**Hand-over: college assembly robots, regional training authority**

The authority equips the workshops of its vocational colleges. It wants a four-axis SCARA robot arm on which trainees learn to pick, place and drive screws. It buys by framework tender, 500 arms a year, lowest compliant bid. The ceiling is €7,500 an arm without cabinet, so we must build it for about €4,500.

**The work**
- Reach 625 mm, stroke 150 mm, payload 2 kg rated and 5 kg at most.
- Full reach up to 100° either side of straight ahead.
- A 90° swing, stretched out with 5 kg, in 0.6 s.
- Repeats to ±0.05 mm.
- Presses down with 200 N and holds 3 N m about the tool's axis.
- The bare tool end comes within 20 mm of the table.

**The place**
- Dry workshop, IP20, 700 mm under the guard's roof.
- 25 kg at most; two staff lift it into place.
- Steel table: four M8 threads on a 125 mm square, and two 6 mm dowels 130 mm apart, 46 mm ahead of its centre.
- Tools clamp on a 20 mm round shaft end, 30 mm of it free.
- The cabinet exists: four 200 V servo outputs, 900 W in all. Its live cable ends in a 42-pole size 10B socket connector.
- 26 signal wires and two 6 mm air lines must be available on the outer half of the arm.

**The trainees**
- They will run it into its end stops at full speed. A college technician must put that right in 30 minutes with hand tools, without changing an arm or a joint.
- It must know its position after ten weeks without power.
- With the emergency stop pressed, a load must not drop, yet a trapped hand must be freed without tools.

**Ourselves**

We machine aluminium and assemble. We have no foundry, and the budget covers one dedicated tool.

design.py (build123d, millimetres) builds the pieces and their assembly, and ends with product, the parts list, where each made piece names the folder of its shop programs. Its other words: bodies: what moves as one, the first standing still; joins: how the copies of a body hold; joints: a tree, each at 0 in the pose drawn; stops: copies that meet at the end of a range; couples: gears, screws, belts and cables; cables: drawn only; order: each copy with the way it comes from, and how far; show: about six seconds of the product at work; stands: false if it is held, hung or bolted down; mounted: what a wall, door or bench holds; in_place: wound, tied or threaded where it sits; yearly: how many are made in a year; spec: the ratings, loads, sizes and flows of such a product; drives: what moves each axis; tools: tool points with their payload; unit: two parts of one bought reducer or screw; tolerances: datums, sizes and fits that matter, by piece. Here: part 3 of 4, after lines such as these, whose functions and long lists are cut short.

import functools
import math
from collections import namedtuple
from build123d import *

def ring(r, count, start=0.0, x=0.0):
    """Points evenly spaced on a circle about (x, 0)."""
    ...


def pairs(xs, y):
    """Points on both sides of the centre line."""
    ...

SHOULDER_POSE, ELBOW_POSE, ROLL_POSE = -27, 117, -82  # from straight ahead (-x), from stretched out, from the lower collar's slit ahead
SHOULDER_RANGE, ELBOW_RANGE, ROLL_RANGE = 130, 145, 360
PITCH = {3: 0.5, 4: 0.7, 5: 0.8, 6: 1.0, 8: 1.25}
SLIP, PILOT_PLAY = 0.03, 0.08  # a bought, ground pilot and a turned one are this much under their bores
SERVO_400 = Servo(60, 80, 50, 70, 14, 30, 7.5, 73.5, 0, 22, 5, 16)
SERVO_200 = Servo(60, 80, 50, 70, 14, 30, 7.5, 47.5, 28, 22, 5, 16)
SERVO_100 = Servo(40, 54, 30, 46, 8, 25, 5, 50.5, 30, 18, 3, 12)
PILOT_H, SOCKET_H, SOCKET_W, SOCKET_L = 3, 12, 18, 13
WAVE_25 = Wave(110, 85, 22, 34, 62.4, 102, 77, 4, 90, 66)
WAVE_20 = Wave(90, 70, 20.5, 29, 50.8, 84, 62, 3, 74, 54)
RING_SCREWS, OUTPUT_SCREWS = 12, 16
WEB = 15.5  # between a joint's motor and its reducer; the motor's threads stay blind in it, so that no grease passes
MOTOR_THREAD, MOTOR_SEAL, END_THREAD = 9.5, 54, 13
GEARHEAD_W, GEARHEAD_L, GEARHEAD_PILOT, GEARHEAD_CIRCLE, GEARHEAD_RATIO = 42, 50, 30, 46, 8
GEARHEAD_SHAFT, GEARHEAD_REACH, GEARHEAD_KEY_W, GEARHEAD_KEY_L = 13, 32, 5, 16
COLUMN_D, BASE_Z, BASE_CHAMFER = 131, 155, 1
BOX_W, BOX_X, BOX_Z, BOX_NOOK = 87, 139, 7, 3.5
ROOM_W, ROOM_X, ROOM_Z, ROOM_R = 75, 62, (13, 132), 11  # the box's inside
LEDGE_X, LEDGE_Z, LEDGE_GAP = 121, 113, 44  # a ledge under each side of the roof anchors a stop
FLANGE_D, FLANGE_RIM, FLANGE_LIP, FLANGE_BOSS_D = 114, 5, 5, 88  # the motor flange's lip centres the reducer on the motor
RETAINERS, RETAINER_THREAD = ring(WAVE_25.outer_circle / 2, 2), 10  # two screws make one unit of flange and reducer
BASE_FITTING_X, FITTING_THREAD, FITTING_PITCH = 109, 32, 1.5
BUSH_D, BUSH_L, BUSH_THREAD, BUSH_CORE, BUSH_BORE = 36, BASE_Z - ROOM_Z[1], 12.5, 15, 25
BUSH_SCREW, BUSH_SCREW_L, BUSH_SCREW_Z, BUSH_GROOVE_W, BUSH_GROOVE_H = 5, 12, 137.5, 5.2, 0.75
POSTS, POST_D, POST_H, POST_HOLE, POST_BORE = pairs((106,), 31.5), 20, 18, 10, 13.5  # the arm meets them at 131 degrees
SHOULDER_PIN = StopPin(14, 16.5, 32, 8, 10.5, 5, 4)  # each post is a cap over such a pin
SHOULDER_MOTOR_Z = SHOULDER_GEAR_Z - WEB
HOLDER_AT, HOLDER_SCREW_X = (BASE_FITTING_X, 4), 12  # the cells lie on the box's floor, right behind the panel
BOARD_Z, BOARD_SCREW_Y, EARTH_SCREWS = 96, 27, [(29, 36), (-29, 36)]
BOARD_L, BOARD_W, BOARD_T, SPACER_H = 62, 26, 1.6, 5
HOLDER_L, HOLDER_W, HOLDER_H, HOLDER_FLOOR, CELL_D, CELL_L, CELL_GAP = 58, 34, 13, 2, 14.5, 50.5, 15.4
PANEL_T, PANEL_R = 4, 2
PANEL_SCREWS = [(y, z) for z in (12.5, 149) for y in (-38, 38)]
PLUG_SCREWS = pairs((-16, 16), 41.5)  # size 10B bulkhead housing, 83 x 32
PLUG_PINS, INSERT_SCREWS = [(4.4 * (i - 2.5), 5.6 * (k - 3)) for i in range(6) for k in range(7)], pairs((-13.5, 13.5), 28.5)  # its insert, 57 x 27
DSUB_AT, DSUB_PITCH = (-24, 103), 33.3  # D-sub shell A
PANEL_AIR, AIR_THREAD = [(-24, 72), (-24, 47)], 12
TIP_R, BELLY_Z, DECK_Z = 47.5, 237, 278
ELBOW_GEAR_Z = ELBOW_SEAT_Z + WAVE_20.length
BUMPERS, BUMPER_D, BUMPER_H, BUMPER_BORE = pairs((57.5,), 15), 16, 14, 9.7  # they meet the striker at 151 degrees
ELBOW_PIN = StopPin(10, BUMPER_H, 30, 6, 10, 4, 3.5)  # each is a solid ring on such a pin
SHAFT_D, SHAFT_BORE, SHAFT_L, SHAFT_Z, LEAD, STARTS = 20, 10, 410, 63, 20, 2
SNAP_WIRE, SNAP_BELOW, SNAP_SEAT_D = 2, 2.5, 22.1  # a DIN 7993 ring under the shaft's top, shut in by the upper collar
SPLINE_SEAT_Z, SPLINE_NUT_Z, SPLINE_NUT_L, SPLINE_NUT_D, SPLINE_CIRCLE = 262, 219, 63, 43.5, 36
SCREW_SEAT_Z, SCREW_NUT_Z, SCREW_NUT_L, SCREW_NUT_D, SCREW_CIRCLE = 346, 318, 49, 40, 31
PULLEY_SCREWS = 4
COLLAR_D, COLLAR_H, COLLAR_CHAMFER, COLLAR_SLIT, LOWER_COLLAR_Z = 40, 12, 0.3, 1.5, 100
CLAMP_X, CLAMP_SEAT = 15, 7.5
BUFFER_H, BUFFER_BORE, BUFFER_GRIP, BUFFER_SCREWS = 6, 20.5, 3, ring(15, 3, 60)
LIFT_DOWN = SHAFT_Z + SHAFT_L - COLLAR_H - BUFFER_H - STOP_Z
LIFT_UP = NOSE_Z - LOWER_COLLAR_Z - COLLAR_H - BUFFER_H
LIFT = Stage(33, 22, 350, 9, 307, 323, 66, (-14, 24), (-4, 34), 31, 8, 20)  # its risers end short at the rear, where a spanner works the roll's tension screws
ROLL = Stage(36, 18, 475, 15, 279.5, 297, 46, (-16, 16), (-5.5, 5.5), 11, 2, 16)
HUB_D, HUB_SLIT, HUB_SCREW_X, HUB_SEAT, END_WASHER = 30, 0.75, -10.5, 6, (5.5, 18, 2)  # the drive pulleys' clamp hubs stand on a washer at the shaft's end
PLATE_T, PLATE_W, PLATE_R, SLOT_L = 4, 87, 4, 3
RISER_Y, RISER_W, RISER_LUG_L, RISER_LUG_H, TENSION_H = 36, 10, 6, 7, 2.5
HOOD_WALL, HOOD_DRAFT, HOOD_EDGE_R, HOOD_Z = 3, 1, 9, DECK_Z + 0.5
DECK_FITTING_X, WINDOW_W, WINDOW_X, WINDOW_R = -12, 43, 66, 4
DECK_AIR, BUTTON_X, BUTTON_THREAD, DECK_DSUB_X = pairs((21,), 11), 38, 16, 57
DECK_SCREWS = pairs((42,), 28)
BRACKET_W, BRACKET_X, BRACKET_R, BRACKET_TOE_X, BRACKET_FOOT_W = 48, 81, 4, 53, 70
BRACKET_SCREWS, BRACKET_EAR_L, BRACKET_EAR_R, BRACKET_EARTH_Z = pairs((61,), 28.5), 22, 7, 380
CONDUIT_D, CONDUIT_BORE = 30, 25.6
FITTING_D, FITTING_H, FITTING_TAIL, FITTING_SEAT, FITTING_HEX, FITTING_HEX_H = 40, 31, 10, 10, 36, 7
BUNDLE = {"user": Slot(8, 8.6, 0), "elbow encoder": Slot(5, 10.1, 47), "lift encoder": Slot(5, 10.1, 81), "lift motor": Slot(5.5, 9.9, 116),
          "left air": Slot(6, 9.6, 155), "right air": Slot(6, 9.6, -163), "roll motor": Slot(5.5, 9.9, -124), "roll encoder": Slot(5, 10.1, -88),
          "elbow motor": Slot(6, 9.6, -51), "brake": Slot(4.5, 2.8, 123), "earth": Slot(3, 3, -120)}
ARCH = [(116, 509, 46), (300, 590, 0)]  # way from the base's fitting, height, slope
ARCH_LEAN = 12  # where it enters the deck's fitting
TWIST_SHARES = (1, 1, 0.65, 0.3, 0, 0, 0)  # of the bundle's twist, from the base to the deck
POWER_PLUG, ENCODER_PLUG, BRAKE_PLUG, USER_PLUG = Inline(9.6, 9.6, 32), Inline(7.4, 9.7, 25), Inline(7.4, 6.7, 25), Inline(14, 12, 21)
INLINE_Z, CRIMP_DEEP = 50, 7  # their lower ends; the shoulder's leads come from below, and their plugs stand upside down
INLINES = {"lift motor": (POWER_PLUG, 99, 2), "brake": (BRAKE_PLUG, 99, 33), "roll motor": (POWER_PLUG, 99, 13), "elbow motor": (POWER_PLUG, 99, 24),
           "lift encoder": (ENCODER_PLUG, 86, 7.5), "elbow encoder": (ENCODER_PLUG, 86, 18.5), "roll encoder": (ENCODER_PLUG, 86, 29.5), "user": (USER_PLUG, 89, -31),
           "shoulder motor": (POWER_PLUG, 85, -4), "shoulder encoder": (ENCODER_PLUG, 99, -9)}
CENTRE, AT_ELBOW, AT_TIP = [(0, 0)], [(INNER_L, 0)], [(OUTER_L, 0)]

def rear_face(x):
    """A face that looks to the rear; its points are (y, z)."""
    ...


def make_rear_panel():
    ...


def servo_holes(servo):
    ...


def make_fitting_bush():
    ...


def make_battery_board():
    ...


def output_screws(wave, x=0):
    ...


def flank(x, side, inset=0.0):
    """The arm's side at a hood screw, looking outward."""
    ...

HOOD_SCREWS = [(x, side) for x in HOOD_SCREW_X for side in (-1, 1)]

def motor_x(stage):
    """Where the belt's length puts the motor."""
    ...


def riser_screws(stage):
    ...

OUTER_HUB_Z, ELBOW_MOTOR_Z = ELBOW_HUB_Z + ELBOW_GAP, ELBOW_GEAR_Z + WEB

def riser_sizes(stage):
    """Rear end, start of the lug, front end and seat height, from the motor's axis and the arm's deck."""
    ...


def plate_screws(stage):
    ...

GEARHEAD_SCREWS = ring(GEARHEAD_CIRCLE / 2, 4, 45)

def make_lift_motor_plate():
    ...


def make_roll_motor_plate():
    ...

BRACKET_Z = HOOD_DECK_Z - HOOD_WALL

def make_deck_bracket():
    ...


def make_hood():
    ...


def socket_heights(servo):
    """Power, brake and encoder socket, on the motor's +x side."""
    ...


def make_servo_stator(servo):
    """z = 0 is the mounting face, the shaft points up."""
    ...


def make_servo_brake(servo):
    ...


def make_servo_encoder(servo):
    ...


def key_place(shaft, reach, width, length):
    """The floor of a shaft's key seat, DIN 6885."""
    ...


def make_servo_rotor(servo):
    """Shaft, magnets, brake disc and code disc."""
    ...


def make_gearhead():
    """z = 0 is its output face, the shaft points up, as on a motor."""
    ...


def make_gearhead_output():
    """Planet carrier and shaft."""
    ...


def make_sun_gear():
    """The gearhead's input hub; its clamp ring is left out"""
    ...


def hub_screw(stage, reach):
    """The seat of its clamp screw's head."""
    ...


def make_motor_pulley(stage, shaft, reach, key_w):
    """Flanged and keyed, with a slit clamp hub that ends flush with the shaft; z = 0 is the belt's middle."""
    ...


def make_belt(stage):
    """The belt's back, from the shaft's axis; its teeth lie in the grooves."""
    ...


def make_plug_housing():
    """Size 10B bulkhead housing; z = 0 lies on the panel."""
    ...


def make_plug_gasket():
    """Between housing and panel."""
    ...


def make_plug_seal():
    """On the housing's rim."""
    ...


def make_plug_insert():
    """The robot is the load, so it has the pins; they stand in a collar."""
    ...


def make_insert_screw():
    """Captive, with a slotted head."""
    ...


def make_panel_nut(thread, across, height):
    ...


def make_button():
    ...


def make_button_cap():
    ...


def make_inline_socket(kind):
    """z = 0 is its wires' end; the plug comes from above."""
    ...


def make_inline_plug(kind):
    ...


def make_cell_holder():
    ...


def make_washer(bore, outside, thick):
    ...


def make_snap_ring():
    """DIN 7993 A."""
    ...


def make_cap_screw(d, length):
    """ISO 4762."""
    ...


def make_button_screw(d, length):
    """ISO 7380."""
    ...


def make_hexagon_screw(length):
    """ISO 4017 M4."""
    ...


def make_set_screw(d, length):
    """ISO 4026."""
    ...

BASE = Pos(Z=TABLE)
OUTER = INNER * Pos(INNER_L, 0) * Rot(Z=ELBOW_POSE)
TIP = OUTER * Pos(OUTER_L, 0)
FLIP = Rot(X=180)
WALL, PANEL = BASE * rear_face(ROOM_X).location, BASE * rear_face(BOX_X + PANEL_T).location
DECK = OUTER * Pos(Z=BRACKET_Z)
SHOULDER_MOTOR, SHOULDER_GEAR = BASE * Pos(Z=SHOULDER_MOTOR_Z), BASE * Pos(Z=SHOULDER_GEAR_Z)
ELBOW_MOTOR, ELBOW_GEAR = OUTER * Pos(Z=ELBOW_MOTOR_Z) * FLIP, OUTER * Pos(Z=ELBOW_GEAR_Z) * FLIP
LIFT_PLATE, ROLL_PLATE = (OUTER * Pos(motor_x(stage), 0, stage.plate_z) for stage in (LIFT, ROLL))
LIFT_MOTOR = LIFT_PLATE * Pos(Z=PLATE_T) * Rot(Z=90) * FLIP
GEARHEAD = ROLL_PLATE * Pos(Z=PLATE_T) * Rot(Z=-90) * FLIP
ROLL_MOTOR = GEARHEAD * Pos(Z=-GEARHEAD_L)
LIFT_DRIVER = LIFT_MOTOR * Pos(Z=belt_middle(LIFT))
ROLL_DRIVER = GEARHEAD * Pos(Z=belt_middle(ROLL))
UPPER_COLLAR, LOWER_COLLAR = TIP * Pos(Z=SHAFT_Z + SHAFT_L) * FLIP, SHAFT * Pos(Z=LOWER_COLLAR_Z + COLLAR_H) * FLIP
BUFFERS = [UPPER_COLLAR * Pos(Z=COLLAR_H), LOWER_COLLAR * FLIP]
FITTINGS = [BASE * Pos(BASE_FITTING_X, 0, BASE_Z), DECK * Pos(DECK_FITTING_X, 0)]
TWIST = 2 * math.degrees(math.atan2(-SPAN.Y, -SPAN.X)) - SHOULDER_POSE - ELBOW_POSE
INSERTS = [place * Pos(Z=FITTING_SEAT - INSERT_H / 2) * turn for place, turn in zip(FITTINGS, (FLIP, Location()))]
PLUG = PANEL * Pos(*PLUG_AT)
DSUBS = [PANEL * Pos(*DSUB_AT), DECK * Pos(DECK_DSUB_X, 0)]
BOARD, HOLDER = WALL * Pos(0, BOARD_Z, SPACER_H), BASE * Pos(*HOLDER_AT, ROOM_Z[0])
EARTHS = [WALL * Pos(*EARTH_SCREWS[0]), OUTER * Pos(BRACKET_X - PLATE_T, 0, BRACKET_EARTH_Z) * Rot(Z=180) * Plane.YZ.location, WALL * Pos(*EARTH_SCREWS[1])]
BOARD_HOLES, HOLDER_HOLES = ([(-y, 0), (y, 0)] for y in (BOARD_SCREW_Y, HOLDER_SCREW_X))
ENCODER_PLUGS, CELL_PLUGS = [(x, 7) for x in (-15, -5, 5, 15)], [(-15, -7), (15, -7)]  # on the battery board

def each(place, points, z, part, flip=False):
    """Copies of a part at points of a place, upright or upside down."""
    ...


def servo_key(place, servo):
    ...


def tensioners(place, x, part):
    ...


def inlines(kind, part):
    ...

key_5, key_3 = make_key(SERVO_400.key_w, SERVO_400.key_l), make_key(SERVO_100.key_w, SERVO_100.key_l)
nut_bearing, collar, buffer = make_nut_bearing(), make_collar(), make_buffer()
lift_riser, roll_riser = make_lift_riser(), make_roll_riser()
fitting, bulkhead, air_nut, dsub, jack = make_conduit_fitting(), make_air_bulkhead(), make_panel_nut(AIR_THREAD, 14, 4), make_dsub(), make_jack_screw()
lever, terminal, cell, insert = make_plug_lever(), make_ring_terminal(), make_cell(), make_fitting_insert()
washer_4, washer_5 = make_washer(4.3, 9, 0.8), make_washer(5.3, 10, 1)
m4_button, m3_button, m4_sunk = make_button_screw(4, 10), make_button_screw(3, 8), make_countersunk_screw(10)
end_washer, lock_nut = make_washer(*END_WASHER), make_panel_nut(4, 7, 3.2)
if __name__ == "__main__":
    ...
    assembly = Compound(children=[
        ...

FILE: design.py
        UPPER_COLLAR * Pos(Z=SNAP_BELOW) * make_snap_ring(),  # Snap ring-1
        *[place * collar for place in (UPPER_COLLAR, LOWER_COLLAR)],  # Collar
        *[place * Pos(CLAMP_X, -CLAMP_SEAT, COLLAR_H / 2) * Rot(X=90) * make_cap_screw(4, 16) for place in (UPPER_COLLAR, LOWER_COLLAR)],  # Collar screw
        *[place * buffer for place in BUFFERS],  # Buffer
        *[s for place in BUFFERS for s in each(place, BUFFER_SCREWS, BUFFER_GRIP, m3_button)],  # Buffer screw
        *each(OUTER, pairs((motor_x(ROLL),), RISER_Y), DECK_Z, roll_riser),  # Roll riser
        *each(OUTER, riser_screws(ROLL), DECK_Z + ROLL.grip, make_cap_screw(4, 20)),  # Roll riser screw
        ROLL_PLATE * make_roll_motor_plate(),  # Roll motor plate-1
        *each(ROLL_PLATE, plate_screws(ROLL), PLATE_T, washer_4),  # Roll plate washer
        *each(ROLL_PLATE, plate_screws(ROLL), PLATE_T + 0.8, make_cap_screw(4, 12)),  # Roll plate screw
        *tensioners(ROLL_PLATE, ROLL.plate_l / 2 + ROLL.jack, make_hexagon_screw(ROLL.jack)),  # Roll tension screw
        *tensioners(ROLL_PLATE, riser_sizes(ROLL)[2], lock_nut),  # Roll tension nut
        GEARHEAD * make_gearhead(),  # Roll gearhead-1
        GEARHEAD * make_gearhead_output(),  # Roll planet carrier-1
        GEARHEAD * make_sun_gear(),  # Roll sun gear-1
        *each(ROLL_PLATE, GEARHEAD_SCREWS, 0.12, m4_sunk, flip=True),  # Gearhead screw
        GEARHEAD * key_place(GEARHEAD_SHAFT, GEARHEAD_REACH, GEARHEAD_KEY_W, GEARHEAD_KEY_L) * key_5,  # Gearhead key-1
        ROLL_MOTOR * make_servo_stator(SERVO_100),  # Roll motor-1
        ROLL_MOTOR * make_servo_rotor(SERVO_100),  # Roll rotor-1
        ROLL_MOTOR * make_servo_brake(SERVO_100),  # Roll brake-1
        ROLL_MOTOR * make_servo_encoder(SERVO_100),  # Roll encoder-1
        servo_key(ROLL_MOTOR, SERVO_100) * key_3,  # Roll key-1
        *each(ROLL_MOTOR, servo_holes(SERVO_100), -SERVO_100.flange, make_cap_screw(4, 12), flip=True),  # Roll motor screw
        ROLL_DRIVER * make_motor_pulley(ROLL, GEARHEAD_SHAFT, GEARHEAD_REACH, GEARHEAD_KEY_W),  # Roll drive pulley-1
        ROLL_DRIVER * hub_screw(ROLL, GEARHEAD_REACH).location * make_cap_screw(3, 12),  # Roll clamp screw-1
        GEARHEAD * Pos(Z=GEARHEAD_REACH) * end_washer,  # Roll end washer-1
        GEARHEAD * Pos(Z=GEARHEAD_REACH + END_WASHER[2]) * make_cap_screw(5, 12),  # Roll end screw-1
        TIP * Pos(Z=ROLL.belt_z) * make_belt(ROLL),  # Roll belt-1
        *each(OUTER, pairs((motor_x(LIFT),), RISER_Y), DECK_Z, lift_riser),  # Lift riser
        *each(OUTER, riser_screws(LIFT), DECK_Z + LIFT.grip, make_cap_screw(4, 40)),  # Lift riser screw
        LIFT_PLATE * make_lift_motor_plate(),  # Lift motor plate-1
        *each(LIFT_PLATE, plate_screws(LIFT), PLATE_T, washer_4),  # Lift plate washer
        *each(LIFT_PLATE, plate_screws(LIFT), PLATE_T + 0.8, make_cap_screw(4, 12)),  # Lift plate screw
        *tensioners(LIFT_PLATE, LIFT.plate_l / 2 + LIFT.jack, make_hexagon_screw(LIFT.jack)),  # Lift tension screw
        *tensioners(LIFT_PLATE, riser_sizes(LIFT)[2], lock_nut),  # Lift tension nut
        LIFT_MOTOR * make_servo_stator(SERVO_200),  # Lift motor-1
        LIFT_MOTOR * make_servo_rotor(SERVO_200),  # Lift rotor-1
        LIFT_MOTOR * make_servo_brake(SERVO_200),  # Lift brake-1
        LIFT_MOTOR * make_servo_encoder(SERVO_200),  # Lift encoder-1
        servo_key(LIFT_MOTOR, SERVO_200) * key_5,  # Lift key-1
        *each(LIFT_MOTOR, servo_holes(SERVO_200), -SERVO_200.flange, make_cap_screw(4, 12), flip=True),  # Lift motor screw
        LIFT_DRIVER * make_motor_pulley(LIFT, SERVO_200.shaft, SERVO_200.reach, SERVO_200.key_w),  # Lift drive pulley-1
        LIFT_DRIVER * hub_screw(LIFT, SERVO_200.reach).location * make_cap_screw(3, 12),  # Lift clamp screw-1
        LIFT_MOTOR * Pos(Z=SERVO_200.reach) * end_washer,  # Lift end washer-1
        LIFT_MOTOR * Pos(Z=SERVO_200.reach + END_WASHER[2]) * make_cap_screw(5, 12),  # Lift end screw-1
        TIP * Pos(Z=LIFT.belt_z) * make_belt(LIFT),  # Lift belt-1
        OUTER * Pos(Z=DECK_Z) * make_deck_bracket(),  # Deck bracket-1
        *each(OUTER, BRACKET_SCREWS, DECK_Z + PLATE_T, make_cap_screw(5, 16)),  # Bracket screw
        *[place * fitting for place in FITTINGS],  # Conduit fitting

        *[place * insert for place in INSERTS],  # Strain relief insert
        FITTINGS[0] * make_fitting_bush(),  # Fitting bush-1
        BASE * rear_face(BASE_FITTING_X + (BUSH_D - PILOT_PLAY) / 2 - BUSH_GROOVE_H + BUSH_SCREW_L).location * Pos(0, BUSH_SCREW_Z) * make_set_screw(BUSH_SCREW, BUSH_SCREW_L),  # Bush set screw-1
        DECK * Pos(DECK_FITTING_X, 0, -PLATE_T) * FLIP * make_panel_nut(FITTING_THREAD, 36, 5),  # Fitting nut-1
        *each(PANEL, PANEL_AIR, 0, bulkhead) + each(DECK, DECK_AIR, 0, bulkhead),  # Air bulkhead
        *each(PANEL, PANEL_AIR, -PANEL_T, air_nut, flip=True) + each(DECK, DECK_AIR, -PLATE_T, air_nut, flip=True),  # Bulkhead nut
        DECK * Pos(BUTTON_X, 0) * make_button(),  # Brake release switch-1
        DECK * Pos(BUTTON_X, 0) * make_button_cap(),  # Brake release button-1
        DECK * Pos(BUTTON_X, 0, -PLATE_T) * FLIP * make_panel_nut(BUTTON_THREAD, 19, 3),  # Switch nut-1
        *[place * dsub for place in DSUBS],  # User socket
        *[s for place in DSUBS for s in each(place, pairs((0,), DSUB_PITCH / 2), 1, jack)],  # Jack screw
        *[place * terminal for place in EARTHS],  # Earth terminal
        *[place * Pos(Z=0.8) * make_washer(4.3, 8, 0.5) for place in EARTHS],  # Earth washer
        *[place * Pos(Z=1.3) * make_button_screw(4, 6) for place in EARTHS],  # Earth screw
        OUTER * make_hood(),  # Hood-1
        *[OUTER * flank(x, side).location * m4_button for x, side in HOOD_SCREWS],  # Hood screw
        *each(DECK, DECK_SCREWS, HOOD_WALL, make_button_screw(4, 8)),  # Deck screw
        BOARD * make_battery_board(),  # Battery board-1
        *each(BOARD, BOARD_HOLES, -SPACER_H, make_washer(3.2, 6, SPACER_H)),  # Board spacer
        *each(BOARD, BOARD_HOLES, BOARD_T, make_cap_screw(3, 12)),  # Board screw
        HOLDER * make_cell_holder(),  # Cell holder-1
        *each(HOLDER, HOLDER_HOLES, HOLDER_FLOOR, m3_button),  # Holder screw
        *[HOLDER * Pos(-CELL_L / 2, side * CELL_GAP / 2, HOLDER_FLOOR + CELL_D / 2) * Rot(Y=90) * cell for side in (-1, 1)],  # Encoder cell
        PANEL * Pos(Z=-PANEL_T) * make_rear_panel(),  # Rear panel-1
        *each(PANEL, PANEL_SCREWS, 0, m4_button),  # Panel screw
        PLUG * make_plug_housing(),  # Main connector housing-1
        PLUG * make_plug_gasket(),  # Main connector gasket-1
        PLUG * make_plug_seal(),  # Main connector seal-1
        PLUG * make_plug_insert(),  # Main connector insert-1
        *each(PLUG, INSERT_SCREWS, 22, make_insert_screw()),  # Main connector insert screw
        *[PLUG * Rot(Z=turn) * lever for turn in (0, 180)],  # Main connector lever
        *each(PLUG, PLUG_SCREWS, 4, make_button_screw(4, 8)),  # Connector screw
        *inlines(POWER_PLUG, make_inline_plug(POWER_PLUG)),  # Power lead plug
        *inlines(POWER_PLUG, make_inline_socket(POWER_PLUG)),  # Power lead socket
        *inlines(ENCODER_PLUG, make_inline_plug(ENCODER_PLUG)),  # Encoder lead plug
        *inlines(ENCODER_PLUG, make_inline_socket(ENCODER_PLUG)),  # Encoder lead socket
        *inlines(BRAKE_PLUG, make_inline_plug(BRAKE_PLUG)),  # Brake lead plug
        *inlines(BRAKE_PLUG, make_inline_socket(BRAKE_PLUG)),  # Brake lead socket
        *inlines(USER_PLUG, make_inline_plug(USER_PLUG)),  # User lead plug
        *inlines(USER_PLUG, make_inline_socket(USER_PLUG)),  # User lead socket
    ])


# ================================================================ harness
X, Y, Z = Vector(1, 0, 0), Vector(0, 1, 0), Vector(0, 0, 1)


def point(place, *at):
    return [round(v, 2) for v in (place * Pos(*at)).position]


def way(place, toward):
    return [round(v, 4) for v in ((place * Pos(toward)).position - place.position).normalized()]


def in_base(*at, toward):
    return ["base", point(BASE, *at), way(BASE, toward)]


def in_hood(*at, toward):
    return ["outer arm", point(OUTER, *at), way(OUTER, toward)]


def conduit_stations():
    """Planes across the conduit and its two fittings, each with the body that leads it."""
    foot, head = Vector(point(BASE, BASE_FITTING_X, 0, 0)), Vector(point(OUTER, DECK_FITTING_X, 0, 0))
    ahead, mouth = (head - foot).normalized(), FITTING_H - 3
    places = [("base", foot + Z * ROOM_Z[1], 90), ("base", foot + Z * (BASE_Z + mouth), 90),
              *[("inner arm", foot + ahead * u + Z * z, slope) for u, z, slope in ARCH],
              ("outer arm", head + Z * (BRACKET_Z + mouth), ARCH_LEAN - 90), *[("outer arm", head + Z * (BRACKET_Z + z), -90) for z in (FITTING_SEAT, -FITTING_TAIL)]]
    return [(body, Plane(at, x_dir=ahead.cross(Z), z_dir=ahead * math.cos(math.radians(a)) + Z * math.sin(math.radians(a)))) for body, at, a in places]


def through_conduit(r, angle):
    """A cable's place in the bundle (as seen in the deck's fitting), all the way from the base's."""
    stations = conduit_stations()
    slot = stations[-1][1].to_local_coords(Vector(point(OUTER, *ring(r, 1, angle, DECK_FITTING_X)[0], 0)))
    return [[body, point(plane.location * Rot(Z=-share * TWIST), slot.X, slot.Y), way(plane.location, Z)] for (body, plane), share in zip(stations, TWIST_SHARES)]


PINS_X = BOX_X + PANEL_T - 10  # the backs of the sockets in the rear panel
# Each tail is of loose cores and lies in a service loop, so that the panel stands 130 mm off the box with all plugs in their places
TAIL_D, LOOP_R, LOOP_Z, AIR_LOOP_R, PAIR_D, PAIR_R = 3.5, 11, (INLINE_Z, 96), 15.5, 2, 6.5
LOOP_X = PINS_X - 2 - LOOP_R


def bend(x, z, r, start, end, y, drift=0):
    """Points on an upright arc in the box, which may drift sideways."""
    steps, sense = abs(end - start) // 45, math.copysign(1, end - start)
    turns = [math.radians(start + sense * 45 * k) for k in range(steps + 1)]
    lean = drift / (r * math.radians(abs(end - start)))
    return [in_base(x + r * math.cos(a), y + drift * k / steps, z + r * math.sin(a), toward=Vector(-sense * math.sin(a), lean, sense * math.cos(a))) for k, a in enumerate(turns)]


def from_bulkhead(y, z, drift):
    """From an air bulkhead of the rear panel down through a hanging loop, and up toward the conduit."""
    x, r, low = PINS_X - 5, AIR_LOOP_R, PANEL_AIR[1][1] - AIR_LOOP_R
    fall = bend(x, z - r, r, 90, 180, y)[:None if drift else -1]
    return [*fall, *bend(x - 2 * r, low, r, 0, -180, y + drift), in_base(x - 3 * r - 5, y + drift, 64, toward=Z), in_base(x - 3 * r + 5, y + drift + 2, 88, toward=Z + X)]


def service_loop(x, y, z, drift, heights=LOOP_Z, aside=0):
    """Down at x, up behind the panel, over, and down again to a pin at height z."""
    r, (low, top), up = LOOP_R, heights, y + aside
    return [*bend(x + r, low, r, 180, 270, y), *bend(LOOP_X, low, r, 270, 360, up), *bend(LOOP_X, top, r, 0, 180, up, drift),
            *bend(LOOP_X, z + r, r, 180, 270, up + drift), in_base(PINS_X, up + drift, z, toward=X)]


def plug_top(name, back=0):
    """From the crimps in an in-line plug out of its top."""
    kind, x, y = INLINES[name]
    return [in_base(x - back, y, INLINE_Z + kind.length - sunk, toward=Z) for sunk in (CRIMP_DEEP, 0)]


def cable(d, colour, *through):
    return {"d": d, "finish": colour, "through": list(through)}


def bundled(name, colour, start, *end):
    slot = BUNDLE[name]
    return cable(slot.d, colour, *start, *through_conduit(slot.r, slot.angle), *end)


def tail(name, colour, z):
    """From the crimps in an in-line socket out of its lower end, and to its pins in the main connector."""
    _, x, y = INLINES[name]
    return cable(TAIL_D, colour, in_base(x, y, INLINE_Z + CRIMP_DEEP, toward=-Z), *service_loop(x, y, z, -2.5))


def shoulder_tail(name, colour, z, drift):
    """The same from a socket that stands upside down."""
    (_, x, y), r, (low, top) = INLINES[name], LOOP_R, LOOP_Z
    return cable(TAIL_D, colour, *plug_top(name), *bend(x + r, top, r, 180, 90, y), *bend(LOOP_X, top, r, 90, 0, y), *bend(LOOP_X, low, r, 0, -180, y, drift),
                 *bend(LOOP_X, z - r, r, 180, 90, y + drift), in_base(PINS_X, y + drift, z, toward=X))


def shoulder_lead(name, colour, z):
    """From the shoulder's motor through the cable way, and up into its in-line plug."""
    _, x, y = INLINES[name]
    return cable(TAIL_D, colour, in_base(SOCKET_X, 0, z, toward=X), *bend(x - LOOP_R, INLINE_Z, LOOP_R, 270, 360, y))


def user_tail(side):
    """Half of the user's wires: down, up, and through one loose turn to the D-sub."""
    (_, x, y), r, z = INLINES["user"], LOOP_R, DSUB_AT[1]
    y += side * TAIL_D / 2
    return cable(TAIL_D, "grey rubber", in_base(x, y, INLINE_Z, toward=-Z), *bend(x + r, INLINE_Z - 17, r, 180, 360, y),
                 *bend(x + 3 * r - 2, z - r, r, 180, -270, y, DSUB_AT[0] - INLINES["user"][2]), in_base(PINS_X, DSUB_AT[0] + side * TAIL_D / 2, z, toward=X))


def to_board(start, y, z):
    """A battery pair, through one loose turn to its plug on the board."""
    return cable(PAIR_D, "red plastic", *start, *bend(BOARD_X + 15.5, BOARD_Z + z - PAIR_R, PAIR_R, 0, 450, y - PAIR_D, PAIR_D), in_base(BOARD_X, y, BOARD_Z + z, toward=-X))


def cell_lead(side, y, z):
    """From the holder's far end up the wall to the board."""
    x, from_y, low = HOLDER_AT[0] - HOLDER_L / 2, HOLDER_AT[1] + side * CELL_GAP / 2, ROOM_Z[0] + HOLDER_FLOOR + CELL_D / 2
    return cable(PAIR_D, "red plastic", *bend(x, low + PAIR_R, PAIR_R, 270, 180, from_y), in_base(x - PAIR_R, y, 56, toward=Z),
                 *bend(BOARD_X + 7, BOARD_Z + z - PAIR_R, PAIR_R, 0, 90, y), in_base(BOARD_X, y, BOARD_Z + z, toward=-X))


POWER, SIGNAL, AIR, EARTH = "#d9731a rubber", "#2f6b3a rubber", "#3a7fd0 plastic", "#b5c22a plastic"
SOCKET_X = SERVO_400.frame / 2 + SOCKET_H
J1_Z = [SHOULDER_MOTOR_Z + z for z in socket_heights(SERVO_400)]
J2_Z = [ELBOW_MOTOR_Z - z for z in socket_heights(SERVO_400)]
J3_Z = [LIFT.plate_z + PLATE_T - z for z in socket_heights(SERVO_200)]
J4_Z = [ROLL.plate_z + PLATE_T + GEARHEAD_L - z for z in socket_heights(SERVO_100)]
J3_X, J4_X = (motor_x(stage) - SOCKET_W / 2 for stage in (LIFT, ROLL))
BOARD_X = ROOM_X + SPACER_H + BOARD_T
EARTH_ENDS = [in_base(ROOM_X + 2, y, z + 12.5, toward=Z) for y, z in EARTH_SCREWS]
# The battery pairs leave from the plugs on the motors' side, so the encoders keep their turns with the panel unplugged
BATTERY_PAIRS = [[*bend(90, INLINE_Z, PAIR_R, 0, -180, -12), in_base(83.5, -12, 70, toward=Z)], *(plug_top(f"{joint} encoder", -2) for joint in ("lift", "elbow", "roll"))]

# Rails, all from the cabinet through the 42-pole main connector (10 A a pin, 37 pins used); the robot has the pins, the cabinet's cable the sockets:
#   motor power, three phases of 200 V from one servo drive each: shoulder and elbow 2.8 A (8.5 peak) on 4 x 0.5 mm2, lift 1.5 A (5.6) and roll 1 A (3.6) on 4 x 0.3 mm2
#   encoders, 3 x 2 x 0.1 mm2: 5 V 0.15 A and a serial pair from the same drives; the third pair has a plug of its own on the battery board, 3.6 V 0.1 mA
#   brakes of lift and roll, 24 V 0.6 A together on 3 x 0.3 mm2: the cabinet's switched brake output, a permanent 24 V fused at 1 A, and 0 V
#   earth, 1.5 mm2, from the connector to a bared spot in the base, and from a second one to the deck bracket; the motors' earths and all screens end at the connector
#   interlock, 24 V 10 mA: a link between two pins closes the cabinet's stop circuit, so that pulling the plug cuts motor power
# The release button is a changeover switch in the brake's lead: at rest it connects the switched output, pressed the permanent 24 V. It feeds both brakes, and a varistor lies across each.
# The cabinet has the breaker. Its emergency stop is of category 1: the drives brake all axes to rest, then motor power and the switched 24 V are cut
# and the windings are shorted. The permanent 24 V stays on, so the button frees the shaft with the stop pressed.
# The cables in the conduit have ETFE cores and a screen, fill 51 % of it, and bear 360 degrees of twist a metre; the ranges' ends give 245 degrees on 0.81 m.
# The user's 26 wires (0.1 mm2, 1 A) and two air tubes only pass through. Each cell has a fuse and a diode on the battery board.
# The leads end in keyed plugs at motors, encoders and brake; each is drawn as one with its socket
CABLES = [
    cable(CONDUIT_D, "black plastic", *through_conduit(0, 0)[1:-2]),
    shoulder_lead("shoulder motor", POWER, J1_Z[0]), shoulder_lead("shoulder encoder", SIGNAL, J1_Z[2]),
    shoulder_tail("shoulder motor", POWER, 96, 3), shoulder_tail("shoulder encoder", SIGNAL, 88, 7),
    *[tail(name, POWER, 57) for name in ("elbow motor", "lift motor", "roll motor")], tail("brake", "black rubber", 68),
    *[tail(name, SIGNAL, 63) for name in ("elbow encoder", "lift encoder", "roll encoder")], user_tail(-1), user_tail(1),
    cable(1.5, "black rubber", *bend(PINS_X, 76, 5, 90, 270, 0.5)),  # the interlock's link
    bundled("elbow motor", POWER, plug_top("elbow motor"), in_hood(37, -30, J2_Z[0] + 46, toward=-Z), in_hood(37, -30, J2_Z[0] + 21, toward=-Z), in_hood(36, -SOCKET_W / 2, J2_Z[0], toward=Y)),
    bundled("elbow encoder", SIGNAL, plug_top("elbow encoder"), in_hood(36, 5, J2_Z[2] + SOCKET_L / 2 + 30, toward=-Z), in_hood(36, 5, J2_Z[2] + SOCKET_L / 2, toward=-Z)),
    bundled("lift motor", POWER, plug_top("lift motor"), in_hood(28, 33, 396, toward=X + Y * 0.3), in_hood(90, 36, J3_Z[0], toward=X), in_hood(J3_X, 36, J3_Z[0], toward=X)),
    bundled("lift encoder", SIGNAL, plug_top("lift encoder"), in_hood(22, 28, 420, toward=X + Y * 0.4), in_hood(100, 36, J3_Z[2] + 3, toward=X - Z * 0.15), in_hood(J3_X, 36, J3_Z[2], toward=X)),
    bundled("roll motor", POWER, plug_top("roll motor"), in_hood(20, -26, 410, toward=X - Y * 0.3), in_hood(75, -28.5, J4_Z[0] + 1, toward=X - Z * 0.1), in_hood(J4_X, -28, J4_Z[0], toward=X)),
    bundled("roll encoder", SIGNAL, plug_top("roll encoder"), in_hood(18, -24, 421, toward=X - Y * 0.4), in_hood(75, -28.5, J4_Z[2] - 2, toward=X + Z * 0.2), in_hood(J4_X, -28, J4_Z[2], toward=X)),
    bundled("brake", "black rubber", plug_top("brake"), in_hood(-10, 2, 414, toward=X - 2 * Z), in_hood(14, 10, 401, toward=X + Y * 0.2), in_hood(BUTTON_X - 2, 3, BRACKET_Z - 24, toward=Z - Y * 0.5)),
    cable(3, "black rubber", in_hood(BUTTON_X + 3, 2, BRACKET_Z - 24, toward=Y * 0.5 - Z), in_hood(64, 27, 404, toward=X + Y * 0.5), in_hood(100, 36, J3_Z[1], toward=X), in_hood(J3_X, 36, J3_Z[1], toward=X)),  # switch to the lift's brake
    cable(3, "black rubber", in_hood(BUTTON_X + 3, -2, BRACKET_Z - 24, toward=-Z - Y * 0.5), in_hood(64, -27, J4_Z[1], toward=X - Y * 0.3), in_hood(J4_X, -28, J4_Z[1], toward=X)),  # switch to the roll's brake
    bundled("earth", EARTH, [EARTH_ENDS[1], in_base(72, -25, 66, toward=X + Y + 2 * Z), in_base(100, -12, 96, toward=Z + X / 2)], in_hood(-10, -2, 415, toward=X - 2 * Z), in_hood(15, -6, 402, toward=X), in_hood(60, -3, 406, toward=X),
            in_hood(BRACKET_X - PLATE_T - 2, 0, BRACKET_EARTH_Z + 12.5, toward=-Z)),
    cable(2.5, EARTH, EARTH_ENDS[0], *bend(72, INLINE_Z, 8, 135, 0, 29), *service_loop(80, 29, 58, -5, (39, 88), aside=6)),  # longer than every live tail
    bundled("user", "grey rubber", plug_top("user"), in_hood(27, 0, 413, toward=X), in_hood(DECK_DSUB_X, 0, BRACKET_Z - 10, toward=Z)),
    *[bundled(name, AIR, from_bulkhead(*port, 7 * (side < 0)), in_hood(-15.5, side * 5.3, 424, toward=X - 1.3 * Z), in_hood(0.5, side * 8, 416, toward=X),
              in_hood(15, side * 10.2, 422, toward=X + Z), in_hood(*top, BRACKET_Z - 15, toward=Z)) for name, side, port, top in zip(("right air", "left air"), (-1, 1), PANEL_AIR, DECK_AIR)],
    *[to_board(start, y, z) for start, (y, z) in zip(BATTERY_PAIRS, ENCODER_PLUGS)],
    *[cell_lead(side, y, z) for side, (y, z) in zip((-1, 1), CELL_PLUGS)],
]


# ================================================================ product
def copies(name, count=1, first=1):
    return [f"{name}-{k}" for k in range(first, first + count)]


def one(*names):
    return [f"{name}-1" for name in names]


def made(name, material, finish, **more):
    return {name: {"folder": name.lower().replace(" ", "_"), "material": material, "finish": finish, **more}}


def standard(what, *names, **look):
    return {name: {"bought": what, **look} for name in names}


def unit(what, **parts):
    """The parts of one bought unit: material, finish, grams and threads of each."""
    return {name.replace("_", " "): {"bought": what, "material": material, "finish": finish, "grams": grams, **({"threads": threads[0]} if threads else {})}
            for name, (material, finish, grams, *threads) in parts.items()}


def threads(points, d, z0, z1, pitch=None, male=False):
    return [{"male": male, "d": d, "pitch": pitch or PITCH[d], "from": [x, y, z0], "to": [x, y, z1]} for x, y in points]


def strain_wave(joint, wave, what, grams):
    parts = {"flexspline": [], "roller_bearing": [threads(RETAINERS, 4, 3, 3 + RETAINER_THREAD)] * (wave is WAVE_25),
             "circular_spline": [threads(output_screws(wave), wave.screw, wave.length, wave.length - 10)], "wave_generator": []}
    return unit(what, **{f"{joint}_{name}": (STEEL, "steel", g, *holes) for (name, holes), g in zip(parts.items(), grams)})


def servo(joint, what, grams, tapped=False):
    parts = {"motor": ("aluminium", "dark grey paint"), "rotor": (STEEL, "steel"), "encoder": ("PBT", "black plastic"), "brake": (STEEL, "blackened steel")}
    holes = {"rotor": [threads(CENTRE, 5, SERVO_400.reach, SERVO_400.reach - END_THREAD)] * tapped}
    return unit(what, **{f"{joint}_{name}": (*look, g, *holes.get(name, [])) for (name, look), g in zip(parts.items(), grams)})


def clamp_thread(stage, reach):
    z = hub_screw(stage, reach).origin.Z
    return [{"male": False, "d": 3, "pitch": PITCH[3], "from": [HUB_SCREW_X, -HUB_SLIT / 2, z], "to": [HUB_SCREW_X, -math.sqrt(HUB_D**2 / 4 - HUB_SCREW_X**2), z]}]


def stud_thread(pin):
    return threads(CENTRE, pin.thread, -pin.stud, -2 * PITCH[pin.thread], male=True)


def put(names, toward, travel):
    return {"put": names, "from": list(toward), "travel": travel}


def group(name, first, *steps):
    return {"group": name, "steps": [{"put": first}, *steps]}


def tensioner_steps(stage):
    """Each screw goes in with its lock nut on it."""
    return [step for k in (1, 2) for step in (group(f"{stage} tensioner {k}", [f"{stage} tension screw-{k}"], put([f"{stage} tension nut-{k}"], -AHEAD, 25)),
                                              put([f"@{stage} tensioner {k}"], AHEAD, 20))]


def hinge(name, on, moves, place, z, **more):
    return {"name": name, "type": "hinge", "on": on, "moves": moves, "at": point(place, 0, 0, z), "axis": [0, 0, 1], **more}


STEEL, TOUGH, ALU, SHEET, SATIN, BRIGHT = "steel", "alloy steel 42CrMo4", "aluminium 6061-T6", "aluminium 5052-H32", "aluminium", "zinc steel"
AHEAD, LEFT = Vector(way(OUTER, X)), Vector(way(OUTER, Y))
SHOULDER_UNIT, ELBOW_UNIT = (one(*(f"{joint} {part}" for part in ("flexspline", "roller bearing", "circular spline", "wave generator"))) for joint in ("Shoulder", "Elbow"))
LEAD_PLUGS = {"Encoder": 4, "Power": 4, "Brake": 1, "User": 1}
# the far row first; each socket comes from below, the shoulder's from above
LEAD_ORDER = [*(("Encoder", k, -1) for k in (1, 2, 3)), ("Power", 4, 1), ("User", 1, -1), ("Encoder", 4, 1), *(("Power", k, -1) for k in (1, 2, 3)), ("Brake", 1, -1)]
SERVO_NAME = "AC servo motor {} W 200 V, {} mm flange, {} N m rated, {} N m peak, 3000 rpm rated, 6000 rpm at most, shaft seal, 17-bit absolute encoder"

product = {
    "name": "Four-axis SCARA robot arm",
    "yearly": 500,
    "pieces": {
        **made("Base", ALU, SATIN, threads=threads(POSTS, SHOULDER_PIN.thread, BASE_Z - SHOULDER_PIN.sunk, LEDGE_Z)), **made("Inner arm", ALU, SATIN),
        **made("Outer arm", ALU, SATIN, threads=threads(BUMPERS, ELBOW_PIN.thread, BELLY_Z + ELBOW_PIN.sunk, DECK_Z)), **made("Nose", ALU, SATIN),
        **made("Motor flange", ALU, SATIN), **made("Nut housing", ALU, SATIN), **made("Stop cap", ALU, SATIN), **made("Collar", ALU, SATIN),
        **made("Lift pulley", ALU, SATIN), **made("Roll pulley", ALU, SATIN), **made("Lift riser", ALU, SATIN), **made("Roll riser", ALU, SATIN),
        **made("Roll pulley flange", ALU, SATIN), **made("Fitting bush", ALU, SATIN),
        # the stop pins are tempered to 30 HRC: they bend and don't crack
        **made("Shoulder bumper pin", TOUGH, BRIGHT, threads=stud_thread(SHOULDER_PIN)), **made("Elbow bumper pin", TOUGH, BRIGHT, threads=stud_thread(ELBOW_PIN)),
        **made("Bottom plate", SHEET, SATIN), **made("Rear panel", SHEET, SATIN), **made("Elbow cap", SHEET, SATIN), **made("Shoulder cap", SHEET, "#ecebe6 paint"),
        **made("Lift motor plate", "mild steel S235", "zinc steel"), **made("Roll motor plate", "mild steel S235", "zinc steel"), **made("Deck bracket", "mild steel S235", "zinc steel"),
        **made("Hood", "ABS", "#f4f4f2 plastic"), **made("Battery board", "FR4", "green plastic"),
        **made("Buffer", "TPU", "#c5c58e plastic"), **made("Shoulder bumper", "TPU", "#c5c58e plastic"), **made("Elbow bumper", "TPU", "#b8961e plastic"),
        **servo("Shoulder", SERVO_NAME.format(400, 60, 1.27, 3.8), (950, 260, 90), tapped=True),
        **servo("Elbow", SERVO_NAME.format(400, 60, 1.27, 3.8), (950, 260, 90), tapped=True),
        **servo("Lift", SERVO_NAME.format(200, 60, 0.64, 1.9) + ", 24 V spring brake 1.3 N m", (620, 200, 90, 390), tapped=True),
        **servo("Roll", SERVO_NAME.format(100, 40, 0.32, 0.95) + ", 24 V spring brake 0.32 N m", (350, 70, 40, 200)),
        **strain_wave("Shoulder", WAVE_25, "strain wave reducer size 25, 80:1, hat type with crossed-roller bearing, Oldham coupling and lip seal", (170, 460, 500, 180)),
        **strain_wave("Elbow", WAVE_20, "strain wave reducer size 20, 50:1, hat type with crossed-roller bearing, Oldham coupling and lip seal", (110, 290, 300, 110)),
        **unit("precision planetary gearbox 42 mm, 8:1, 9 N m, backlash 3 arcmin, 600 N radial, clamping input hub",
               Roll_gearhead=(STEEL, "steel", 330, threads(GEARHEAD_SCREWS, 4, 0, -8) + threads(servo_holes(SERVO_100), 4, -GEARHEAD_L, 12.5 - GEARHEAD_L)),
               Roll_planet_carrier=(STEEL, "steel", 120, threads(CENTRE, 5, GEARHEAD_REACH, GEARHEAD_REACH - END_THREAD)), Roll_sun_gear=(STEEL, "steel", 25)),
        # the shaft and both its nuts are bought as one matched set, listed as two units
        **unit("ball screw spline 20 x 20, two starts, hollow, 410 long, with rotary screw nut", Shaft=(STEEL, "steel", 700), Screw_nut_bearing=(STEEL, "steel", 170),
               Screw_nut=(STEEL, "steel", 310, threads(ring(SCREW_CIRCLE / 2, PULLEY_SCREWS), 5, SCREW_NUT_Z - SCREW_SEAT_Z, SCREW_NUT_Z - SCREW_SEAT_Z + 10))),
        **unit("rotary ball spline nut 20 with support bearing", Spline_nut_bearing=(STEEL, "steel", 170),
               Spline_nut=(STEEL, "steel", 310, threads(ring(SPLINE_CIRCLE / 2, PULLEY_SCREWS), 5, SPLINE_NUT_Z + SPLINE_NUT_L - SPLINE_SEAT_Z, SPLINE_NUT_Z + SPLINE_NUT_L - SPLINE_SEAT_Z - 10))),
        **unit("timing pulley 5GT (GT3 5M), 22 teeth, 9 wide, clamp hub, bore 14 keyed", Lift_drive_pulley=("aluminium", SATIN, 34, clamp_thread(LIFT, SERVO_200.reach))),
        **unit("timing pulley 5GT (GT3 5M), 18 teeth, 15 wide, clamp hub, bore 13 keyed", Roll_drive_pulley=("aluminium", SATIN, 31, clamp_thread(ROLL, GEARHEAD_REACH))),
        **unit("washer DIN 440 R 5.5 x 18 x 2", Lift_end_washer=(STEEL, BRIGHT, 3.6), Roll_end_washer=(STEEL, BRIGHT, 3.6)),
        # the belts are drawn without their teeth
        **unit("timing belt GT3 350-5M-9", Lift_belt=("rubber", "black rubber", 13)),
        **unit("timing belt GT3 475-5M-15", Roll_belt=("rubber", "black rubber", 29)),
        **unit("parallel key DIN 6885 A 5x5x16", Shoulder_key=(STEEL, "steel", 3), Elbow_key=(STEEL, "steel", 3), Lift_key=(STEEL, "steel", 3), Gearhead_key=(STEEL, "steel", 3)),
        **unit("parallel key DIN 6885 A 3x3x12", Roll_key=(STEEL, "steel", 1)),
        **unit("heavy-duty connector size 10B, pin insert of 42 poles 10 A 250 V, bulkhead housing with two levers",
               Main_connector_housing=("aluminium", "#8d8f96 paint", 80, threads(INSERT_SCREWS, 3, 16, 10)),
               Main_connector_insert=("PC", "#b9b7a4 plastic", 70), Main_connector_lever=("PC", "#a3a3ac plastic", 8),
               Main_connector_gasket=("rubber NBR", "black rubber", 2), Main_connector_seal=("rubber NBR", "black rubber", 3)),
        **unit("insert fixing screw M3 x 10, slotted, captive", Main_connector_insert_screw=(STEEL, BRIGHT, 0.8, threads(CENTRE, 3, 0, -10, male=True))),
        **unit("in-line plug and socket, 4 poles, 4.2 mm pitch, 9 A 600 V, latched and keyed", Power_lead_plug=("PA6 V0", "white plastic", 2), Power_lead_socket=("PA6 V0", "white plastic", 2)),
        **unit("in-line plug and socket, 6 poles, 3 mm pitch, 5 A, latched and keyed", Encoder_lead_plug=("PA6 V0", "black plastic", 1), Encoder_lead_socket=("PA6 V0", "black plastic", 1)),
        **unit("in-line plug and socket, 4 poles, 3 mm pitch, 5 A, latched and keyed", Brake_lead_plug=("PA6 V0", "black plastic", 1), Brake_lead_socket=("PA6 V0", "black plastic", 1)),
        **unit("in-line plug and socket, 26 poles in five rows, 2 mm pitch, 2 A, latched and keyed", User_lead_plug=("PA6 V0", "black plastic", 2), User_lead_socket=("PA6 V0", "black plastic", 2)),
        **unit("D-sub socket DA-26, high density, 3 A", User_socket=(STEEL, "zinc steel", 10)),
        **unit("D-sub jack screw M3", Jack_screw=("brass", "chrome", 1, threads(CENTRE, 3, 0, -6, male=True))),
        **unit("push-in bulkhead union for 6 mm tube, M12x1", Air_bulkhead=("brass", "chrome", 16, threads(CENTRE, AIR_THREAD, 0, -12, 1, male=True))),
        **unit("locknut M12x1", Bulkhead_nut=("brass", "chrome", 2, threads(CENTRE, AIR_THREAD, 0, 4, 1))),
        **unit("push button 16 mm, green, changeover contact, 24 V 1 A", Brake_release_switch=("PA6", "black plastic", 8, threads(CENTRE, BUTTON_THREAD, 0, -12, 1, male=True)), Brake_release_button=("PC", "#19c24a plastic", 1)),
        **unit("locknut M16x1", Switch_nut=("brass", "chrome", 3, threads(CENTRE, BUTTON_THREAD, 0, 3, 1))),
        **unit("swivel conduit fitting NW 26, M32x1.5, with multi-cable strain relief", Strain_relief_insert=("rubber", "black rubber", 6),
               Conduit_fitting=("PA6", "black plastic", 22, threads(CENTRE, FITTING_THREAD, 0, -FITTING_TAIL, FITTING_PITCH, male=True))),
        **unit("locknut M32x1.5", Fitting_nut=("PA6", "black plastic", 3, threads(CENTRE, FITTING_THREAD, 0, 5, FITTING_PITCH))),
        **unit("holder for two AA cells, with leads", Cell_holder=("PP", "black plastic", 10)),
        **unit("lithium primary cell ER14505, size AA, 3.6 V 2.4 Ah", Encoder_cell=(STEEL, "#6b4a9e plastic", 18)),
        **unit("ring terminal M4, 1.5 mm2", Earth_terminal=("copper", "zinc steel", 1)),
        **unit("round wire snap ring DIN 7993 A 20", Snap_ring=("spring steel", "blackened steel", 1.5)),
        **standard("ISO2338 4x10", "Flange pin"),
        **unit("toothed lock washer DIN 6797 A 4.3", Earth_washer=(STEEL, BRIGHT, 0.2)),
        **unit("spacer 3.2 x 6 x 5", Board_spacer=("PA6", "white plastic", 0.1)),
        **standard("ORING 90x1.5", "Shoulder flange seal"), **standard("ORING 66x1.5", "Shoulder output seal"),
        **standard("ORING 74x1.5", "Elbow flange seal"), **standard("ORING 54x1.5", "Elbow output seal", "Shoulder motor seal", "Elbow motor seal"),
        # screws are of class 12.9 (cap heads) or 10.9, set with medium thread lock, but for the hood's, the deck's and the earths'
        **standard("ISO4762 M8x25", "Foot bolt", finish=BRIGHT),  # screwed into the table
        **standard("ISO4762 M5x12", "Lift end screw", "Roll end screw"), **standard("ISO4762 M8x16", "Elbow striker", finish=BRIGHT),
        **standard("ISO4762 M5x16", "Shoulder hub screw", "Elbow hub screw", "Roll pulley screw", "Lift pulley screw", "Bracket screw"),
        **standard("ISO4762 M4x40", "Lift riser screw"), **standard("ISO4762 M4x35", "Shoulder ring screw", "Shoulder output screw"),
        **standard("ISO4762 M4x20", "Stop cap screw", "Roll riser screw"),
        **standard("ISO4762 M4x16", "Shoulder motor screw", "Elbow motor screw", "Spline flange screw"),
        **standard("ISO4762 M4x16", "Collar screw", finish=BRIGHT), **standard("ISO4762 M4x14", "Housing screw"),
        **standard("ISO4762 M4x12", "Roll plate screw", "Lift plate screw", "Roll motor screw", "Lift motor screw"),
        **standard("ISO4762 M3x30", "Elbow output screw", "Elbow ring screw"), **standard("ISO4762 M3x12", "Board screw", "Lift clamp screw", "Roll clamp screw"),
        **standard("ISO7380 M4x10", "Bottom screw", "Shoulder cap screw", "Elbow cap screw", "Hood screw", "Panel screw", finish=BRIGHT),
        **standard("ISO7380 M4x8", "Deck screw", "Connector screw", finish=BRIGHT),
        **standard("ISO7380 M4x6", "Earth screw"), **standard("ISO7380 M3x8", "Buffer screw", "Holder screw", finish=BRIGHT),
        **standard("ISO10642 M4x10", "Nose screw", "Gearhead screw", finish=BRIGHT), **standard("ISO10642 M4x16", "Reducer retaining screw"),
        **standard("ISO4026 M5x12", "Bush set screw"),
        **standard("ISO4017 M4x16", "Roll tension screw"), **standard("ISO4017 M4x20", "Lift tension screw"), **standard("ISO4032 M4", "Roll tension nut", "Lift tension nut"),
        **standard("ISO7089 M5", "Shoulder hub washer", "Elbow hub washer"), **standard("ISO7089 M4", "Roll plate washer", "Lift plate washer"),
    },
    "bodies": {
        "base": one("Base"),
        "shoulder rotor": one("Shoulder rotor", "Shoulder key", "Shoulder wave generator", "Shoulder hub washer", "Shoulder hub screw"),
        "inner arm": one("Inner arm", "Shoulder circular spline", "Shoulder output seal", "Shoulder cap", "Elbow striker", "Elbow cap", "Elbow circular spline", "Elbow output seal")
        + copies("Shoulder output screw", OUTPUT_SCREWS) + copies("Elbow output screw", OUTPUT_SCREWS) + copies("Shoulder cap screw", 3) + copies("Elbow cap screw", 3),
        "outer arm": one("Outer arm", "Elbow motor", "Elbow encoder", "Elbow motor seal", "Elbow flexspline", "Elbow roller bearing", "Elbow flange seal", "Nose", "Spline nut bearing", "Nut housing", "Screw nut bearing",
                         "Stop cap", "Roll motor plate", "Roll gearhead", "Roll motor", "Roll brake", "Roll encoder", "Roll belt", "Lift motor plate", "Lift motor", "Lift brake", "Lift encoder", "Lift belt",
                         "Deck bracket", "Fitting nut", "Brake release switch", "Brake release button", "Switch nut", "Hood")
        + [c for name in ("Elbow motor screw", "Housing screw", "Roll riser screw", "Roll plate washer", "Roll plate screw", "Gearhead screw", "Roll motor screw", "Lift riser screw",
                          "Lift plate washer", "Lift plate screw", "Lift motor screw", "Hood screw") for c in copies(name, 4)]
        + [c for name in ("Elbow bumper", "Elbow bumper pin", "Roll riser", "Lift riser", "Roll tension screw", "Lift tension screw", "Roll tension nut", "Lift tension nut",
                          "Bracket screw", "Deck screw") for c in copies(name, 2)]
        + copies("Elbow ring screw", RING_SCREWS) + copies("Nose screw", 3) + copies("Spline flange screw", 6) + copies("Stop cap screw", 6)
        + copies("Air bulkhead", 2, 3) + copies("Bulkhead nut", 2, 3) + copies("Jack screw", 2, 3) + ["Conduit fitting-2", "Strain relief insert-2", "User socket-2", "Earth terminal-2", "Earth washer-2", "Earth screw-2"],
        "elbow rotor": one("Elbow rotor", "Elbow key", "Elbow wave generator", "Elbow hub washer", "Elbow hub screw"),
        "spline nut": one("Spline nut", "Roll pulley", "Roll pulley flange") + copies("Roll pulley screw", PULLEY_SCREWS),
        "shaft": one("Shaft", "Snap ring") + copies("Collar", 2) + copies("Collar screw", 2) + copies("Buffer", 2) + copies("Buffer screw", 6),
        "screw nut": one("Screw nut", "Lift pulley") + copies("Lift pulley screw", PULLEY_SCREWS),
        "lift rotor": one("Lift rotor", "Lift key", "Lift drive pulley", "Lift clamp screw", "Lift end washer", "Lift end screw"),
        "roll carrier": one("Roll planet carrier", "Gearhead key", "Roll drive pulley", "Roll clamp screw", "Roll end washer", "Roll end screw"),
        "roll rotor": one("Roll rotor", "Roll key", "Roll sun gear"),
    },
    "joins": [*[[c, "Shaft-1", "clamp"] for c in copies("Collar", 2)], *[[c, "Cell holder-1", "snap"] for c in copies("Encoder cell", 2)],
              *[[f"{kind} lead plug-{k + 1}", f"{kind} lead socket-{k + 1}", "snap"] for kind, count in LEAD_PLUGS.items() for k in range(count)],
              ["Snap ring-1", "Shaft-1", "snap"], ["Flange pin-1", "Motor flange-1", "press"], ["Roll pulley flange-1", "Roll pulley-1", "press"],
              ["Lift drive pulley-1", "Lift rotor-1", "clamp"], ["Roll drive pulley-1", "Roll planet carrier-1", "clamp"],
              *[[f"{joint} bumper-{k}", f"{joint} bumper pin-{k}", "press"] for joint in ("Shoulder", "Elbow") for k in (1, 2)]],

    "joints": [
        # the lift's range is from buffer to buffer; the controller keeps to 150 mm of it
        # The controller fences a lane behind the base for the mated plug and the cables, however far they reach: with the shoulder beyond 95 degrees,
        # the elbow bends 85 at most the same way. The shaft's axis then stays 110 mm from the centre plane, and its collar 49 from the plug.
        hinge("shoulder", "base", "inner arm", BASE, BASE_Z - 10, range=[-SHOULDER_RANGE - SHOULDER_POSE, SHOULDER_RANGE - SHOULDER_POSE]),
        hinge("elbow", "inner arm", "outer arm", OUTER, ELBOW_GEAR_Z - 12, range=[-ELBOW_RANGE - ELBOW_POSE, ELBOW_RANGE - ELBOW_POSE]),
        hinge("roll", "outer arm", "spline nut", TIP, SPLINE_SEAT_Z - 8, range=[-ROLL_RANGE, ROLL_RANGE]),
        {"name": "lift", "type": "slide", "on": "spline nut", "moves": "shaft", "at": point(TIP, 0, 0, SPLINE_SEAT_Z - 8), "axis": [0, 0, 1], "range": [-LIFT_DOWN, LIFT_UP]},
        hinge("shoulder rotor", "base", "shoulder rotor", SHOULDER_MOTOR, -5),
        hinge("elbow rotor", "outer arm", "elbow rotor", ELBOW_MOTOR, -5),
        hinge("screw nut", "outer arm", "screw nut", TIP, SCREW_SEAT_Z - 8),
        hinge("lift rotor", "outer arm", "lift rotor", LIFT_MOTOR, -5),
        hinge("roll carrier", "outer arm", "roll carrier", GEARHEAD, -5),
        hinge("roll rotor", "outer arm", "roll rotor", ROLL_MOTOR, -5),
    ],
    # The bumpers of shoulder and elbow lie past the controller's ranges, and cushion the drives' peak torque (1,500 and 950 N).
    # A bent pin is unscrewed from outside and renewed. The roll has no stop.
    "stops": [{"joint": "lift", "at": -LIFT_DOWN, "between": one("Buffer", "Stop cap")}, {"joint": "lift", "at": LIFT_UP, "between": ["Buffer-2", "Nose-1"]}],
    "couples": [
        # with the flexspline held, a strain wave gear reduces by its ratio plus one
        {"follows": "shoulder rotor", "drive": "shoulder", "ratio": 81, "between": one("Shoulder wave generator", "Shoulder circular spline"), "unit": True},
        {"follows": "elbow rotor", "drive": "elbow", "ratio": -51, "between": one("Elbow wave generator", "Elbow circular spline"), "unit": True},
        # the screw nut also turns once with each turn of the roll, which keeps the shaft at its height; its couple names the lift only
        {"follows": "screw nut", "drive": "lift", "ratio": -360 / LEAD, "between": one("Screw nut", "Shaft"), "unit": True},
        {"follows": "lift rotor", "drive": "screw nut", "between": one("Lift drive pulley", "Lift pulley"), "belt": "Lift belt-1"},
        {"follows": "roll carrier", "drive": "roll", "between": one("Roll drive pulley", "Roll pulley"), "belt": "Roll belt-1"},
        {"follows": "roll rotor", "drive": "roll carrier", "ratio": GEARHEAD_RATIO, "between": one("Roll sun gear", "Roll planet carrier"), "unit": True},
    ],
    "drives": [
        # Lift and roll have spring brakes. 5 kg turn the roll with 0.18 N m; its brake holds 0.32 N m x 16 = 5.1 N m.
        {"joint": "shoulder", "by": one("Shoulder motor", "Shoulder rotor"), "rated": 60, "peak": 135, "speed": 375},
        {"joint": "elbow", "by": one("Elbow motor", "Elbow rotor"), "rated": 25, "peak": 55, "speed": 600},
        {"joint": "lift", "by": one("Lift motor", "Lift rotor"), "rated": 250, "peak": 750, "speed": 1100, "brake": True, "with": "roll"},
        {"joint": "roll", "by": one("Roll motor", "Roll rotor"), "rated": 4.5, "peak": 8, "speed": 1875, "brake": True},  # the drive limits the motor to this peak, at which the belt pulls 280 N of the 420 that it is rated for
    ],
    "tolerances": {"Motor flange": {"general": "ISO 2768-mK", "datums": [[*ring(WAVE_25.outer_circle / 2, 1, 30)[0], WEB], [WAVE_25.outside / 2, 0, WEB + FLANGE_LIP / 2]],
                                    "features": [{"at": [WAVE_25.outside / 2, 0, WEB + FLANGE_LIP / 2], "size": "H6"}, {"at": [SERVO_400.pilot / 2, 0, WEB / 2], "size": "H6", "position": 0.02}]}},
    "tools": [{"on": "Shaft-1", "at": point(TIP, 0, 0, SHAFT_Z), "payload_kg": 5}],  # the largest payload
    "cables": CABLES,
    # The reducers are greased as they are closed. Each belt is laid round its nut's pulley in the open. The stop pins are set with medium thread lock.
    # The harness is made and tested on the bench, on the deck bracket, and goes in with it. Its other end hangs free until the hood is on: that end passes
    # the hood's window with its fitting, bush and plugs, and only then drops into the base, without being turned. The hood comes off the same way, or slides up the conduit for service.
    "order": [
        {"put": one("Base")},
        group("shoulder drive", one("Shoulder motor", "Shoulder rotor", "Shoulder encoder"),
              put(one("Shoulder key"), X, 40), put(one("Shoulder motor seal"), Z, 40), put(one("Motor flange"), Z, 40), put(copies("Shoulder motor screw", 4), -Z, 110),
              put(one("Flange pin"), -Z, 115), put(one("Shoulder flange seal"), Z, 30), put(SHOULDER_UNIT, Z, 30), put(copies("Reducer retaining screw", 2), -Z, 125),
              put(one("Shoulder hub washer"), Z, 20), put(one("Shoulder hub screw"), Z, 30),
              put(one("Shoulder output seal"), Z, 10)),
        put(["@shoulder drive"], Z, 140), put(copies("Shoulder ring screw", RING_SCREWS), Z, 60),
        put(one("Bottom plate"), -Z, 20), put(copies("Bottom screw", 4), -Z, 25),
        put(one("Cell holder"), X, 70), put(copies("Holder screw", 2), Z, 160),
        put(copies("Foot bolt", 4), Z, 180),
        put(one("Inner arm"), Z, 40), put(copies("Shoulder output screw", OUTPUT_SCREWS), Z, 80),
        put(one("Shoulder cap"), Z, 35), put(copies("Shoulder cap screw", 3), Z, 40), put(one("Elbow striker"), Z, 25),
        group("elbow", one("Elbow motor", "Elbow rotor", "Elbow encoder"),
              put(one("Elbow key"), AHEAD, 40), put(one("Elbow motor seal"), -Z, 40), put(one("Outer arm"), -Z, 60), put(copies("Elbow motor screw", 4), Z, 110),
              put(one("Elbow flange seal"), -Z, 35), put(ELBOW_UNIT, -Z, 35), put(copies("Elbow ring screw", RING_SCREWS), -Z, 45),
              put(one("Elbow hub washer"), -Z, 15), put(one("Elbow hub screw"), -Z, 25), put(one("Elbow output seal"), -Z, 10),
              put(copies("Elbow bumper pin", 2), -Z, 60), put(copies("Elbow bumper", 2), -Z, 20), put(one("Nose"), -Z, 25), put(copies("Nose screw", 3), -Z, 40)),
        put(["@elbow"], Z, 30), put(copies("Elbow output screw", OUTPUT_SCREWS), -Z, 55), put(one("Elbow cap"), -Z, 15), put(copies("Elbow cap screw", 3), -Z, 20),
        put(one("Spline nut bearing", "Spline nut"), Z, 150), put(copies("Spline flange screw", 6), Z, 120),
        group("roll pulley", one("Roll pulley"), put(one("Roll pulley flange"), -Z, 10)),
        put(["@roll pulley"], Z, 90), put(copies("Roll pulley screw", PULLEY_SCREWS), Z, 95),
        put(copies("Roll riser", 2), Z, 90), put(copies("Roll riser screw", 4), Z, 100),
        group("roll drive", one("Roll motor", "Roll rotor", "Roll brake", "Roll encoder"),
              put(one("Roll key"), -LEFT, 40), put(one("Roll gearhead", "Roll planet carrier", "Roll sun gear"), -Z, 35), put(copies("Roll motor screw", 4), Z, 115),
              put(one("Gearhead key"), -LEFT, 40), put(one("Roll motor plate"), -Z, 40), put(copies("Gearhead screw", 4), -Z, 45),
              put(one("Roll drive pulley"), -Z, 35), put(one("Roll end washer"), -Z, 10), put(one("Roll end screw"), -Z, 20), put(one("Roll clamp screw"), way(ROLL_DRIVER, Y), 45)),
        put(["@roll drive"], Z, 90), {"put": one("Roll belt"), "in_place": "threaded"},
        put(copies("Roll plate washer", 4), Z, 130), put(copies("Roll plate screw", 4), Z, 140), *tensioner_steps("Roll"),
        group("ball screw", one("Shaft", "Screw nut", "Screw nut bearing"),
              put(one("Nut housing"), -Z, 290), put(one("Stop cap"), Z, 130), put(copies("Stop cap screw", 6), Z, 145),
              group("lift pulley", one("Lift pulley"), {"put": one("Lift belt"), "in_place": "threaded"}),
              put(["@lift pulley"], -Z, 265), put(copies("Lift pulley screw", PULLEY_SCREWS), -Z, 270)),
        put(["@ball screw"], Z, 370), put(copies("Housing screw", 4), Z, 210),
        put(copies("Lift riser", 2), Z, 200), put(copies("Lift riser screw", 4), Z, 210),
        group("lift drive", one("Lift motor", "Lift rotor", "Lift brake", "Lift encoder"),
              put(one("Lift key"), LEFT, 40), put(one("Lift motor plate"), -Z, 40), put(copies("Lift motor screw", 4), Z, 110),
              put(one("Lift drive pulley"), -Z, 35), put(one("Lift end washer"), -Z, 10), put(one("Lift end screw"), -Z, 20), put(one("Lift clamp screw"), way(LIFT_DRIVER, Y), 45)),
        {"put": ["@lift drive"], "path": [list(AHEAD * LIFT.slack), [0, 0, 180]]},  # its pulley drops into the slack belt, and draws it back
        put(copies("Lift plate washer", 4), Z, 150), put(copies("Lift plate screw", 4), Z, 160), *tensioner_steps("Lift"),
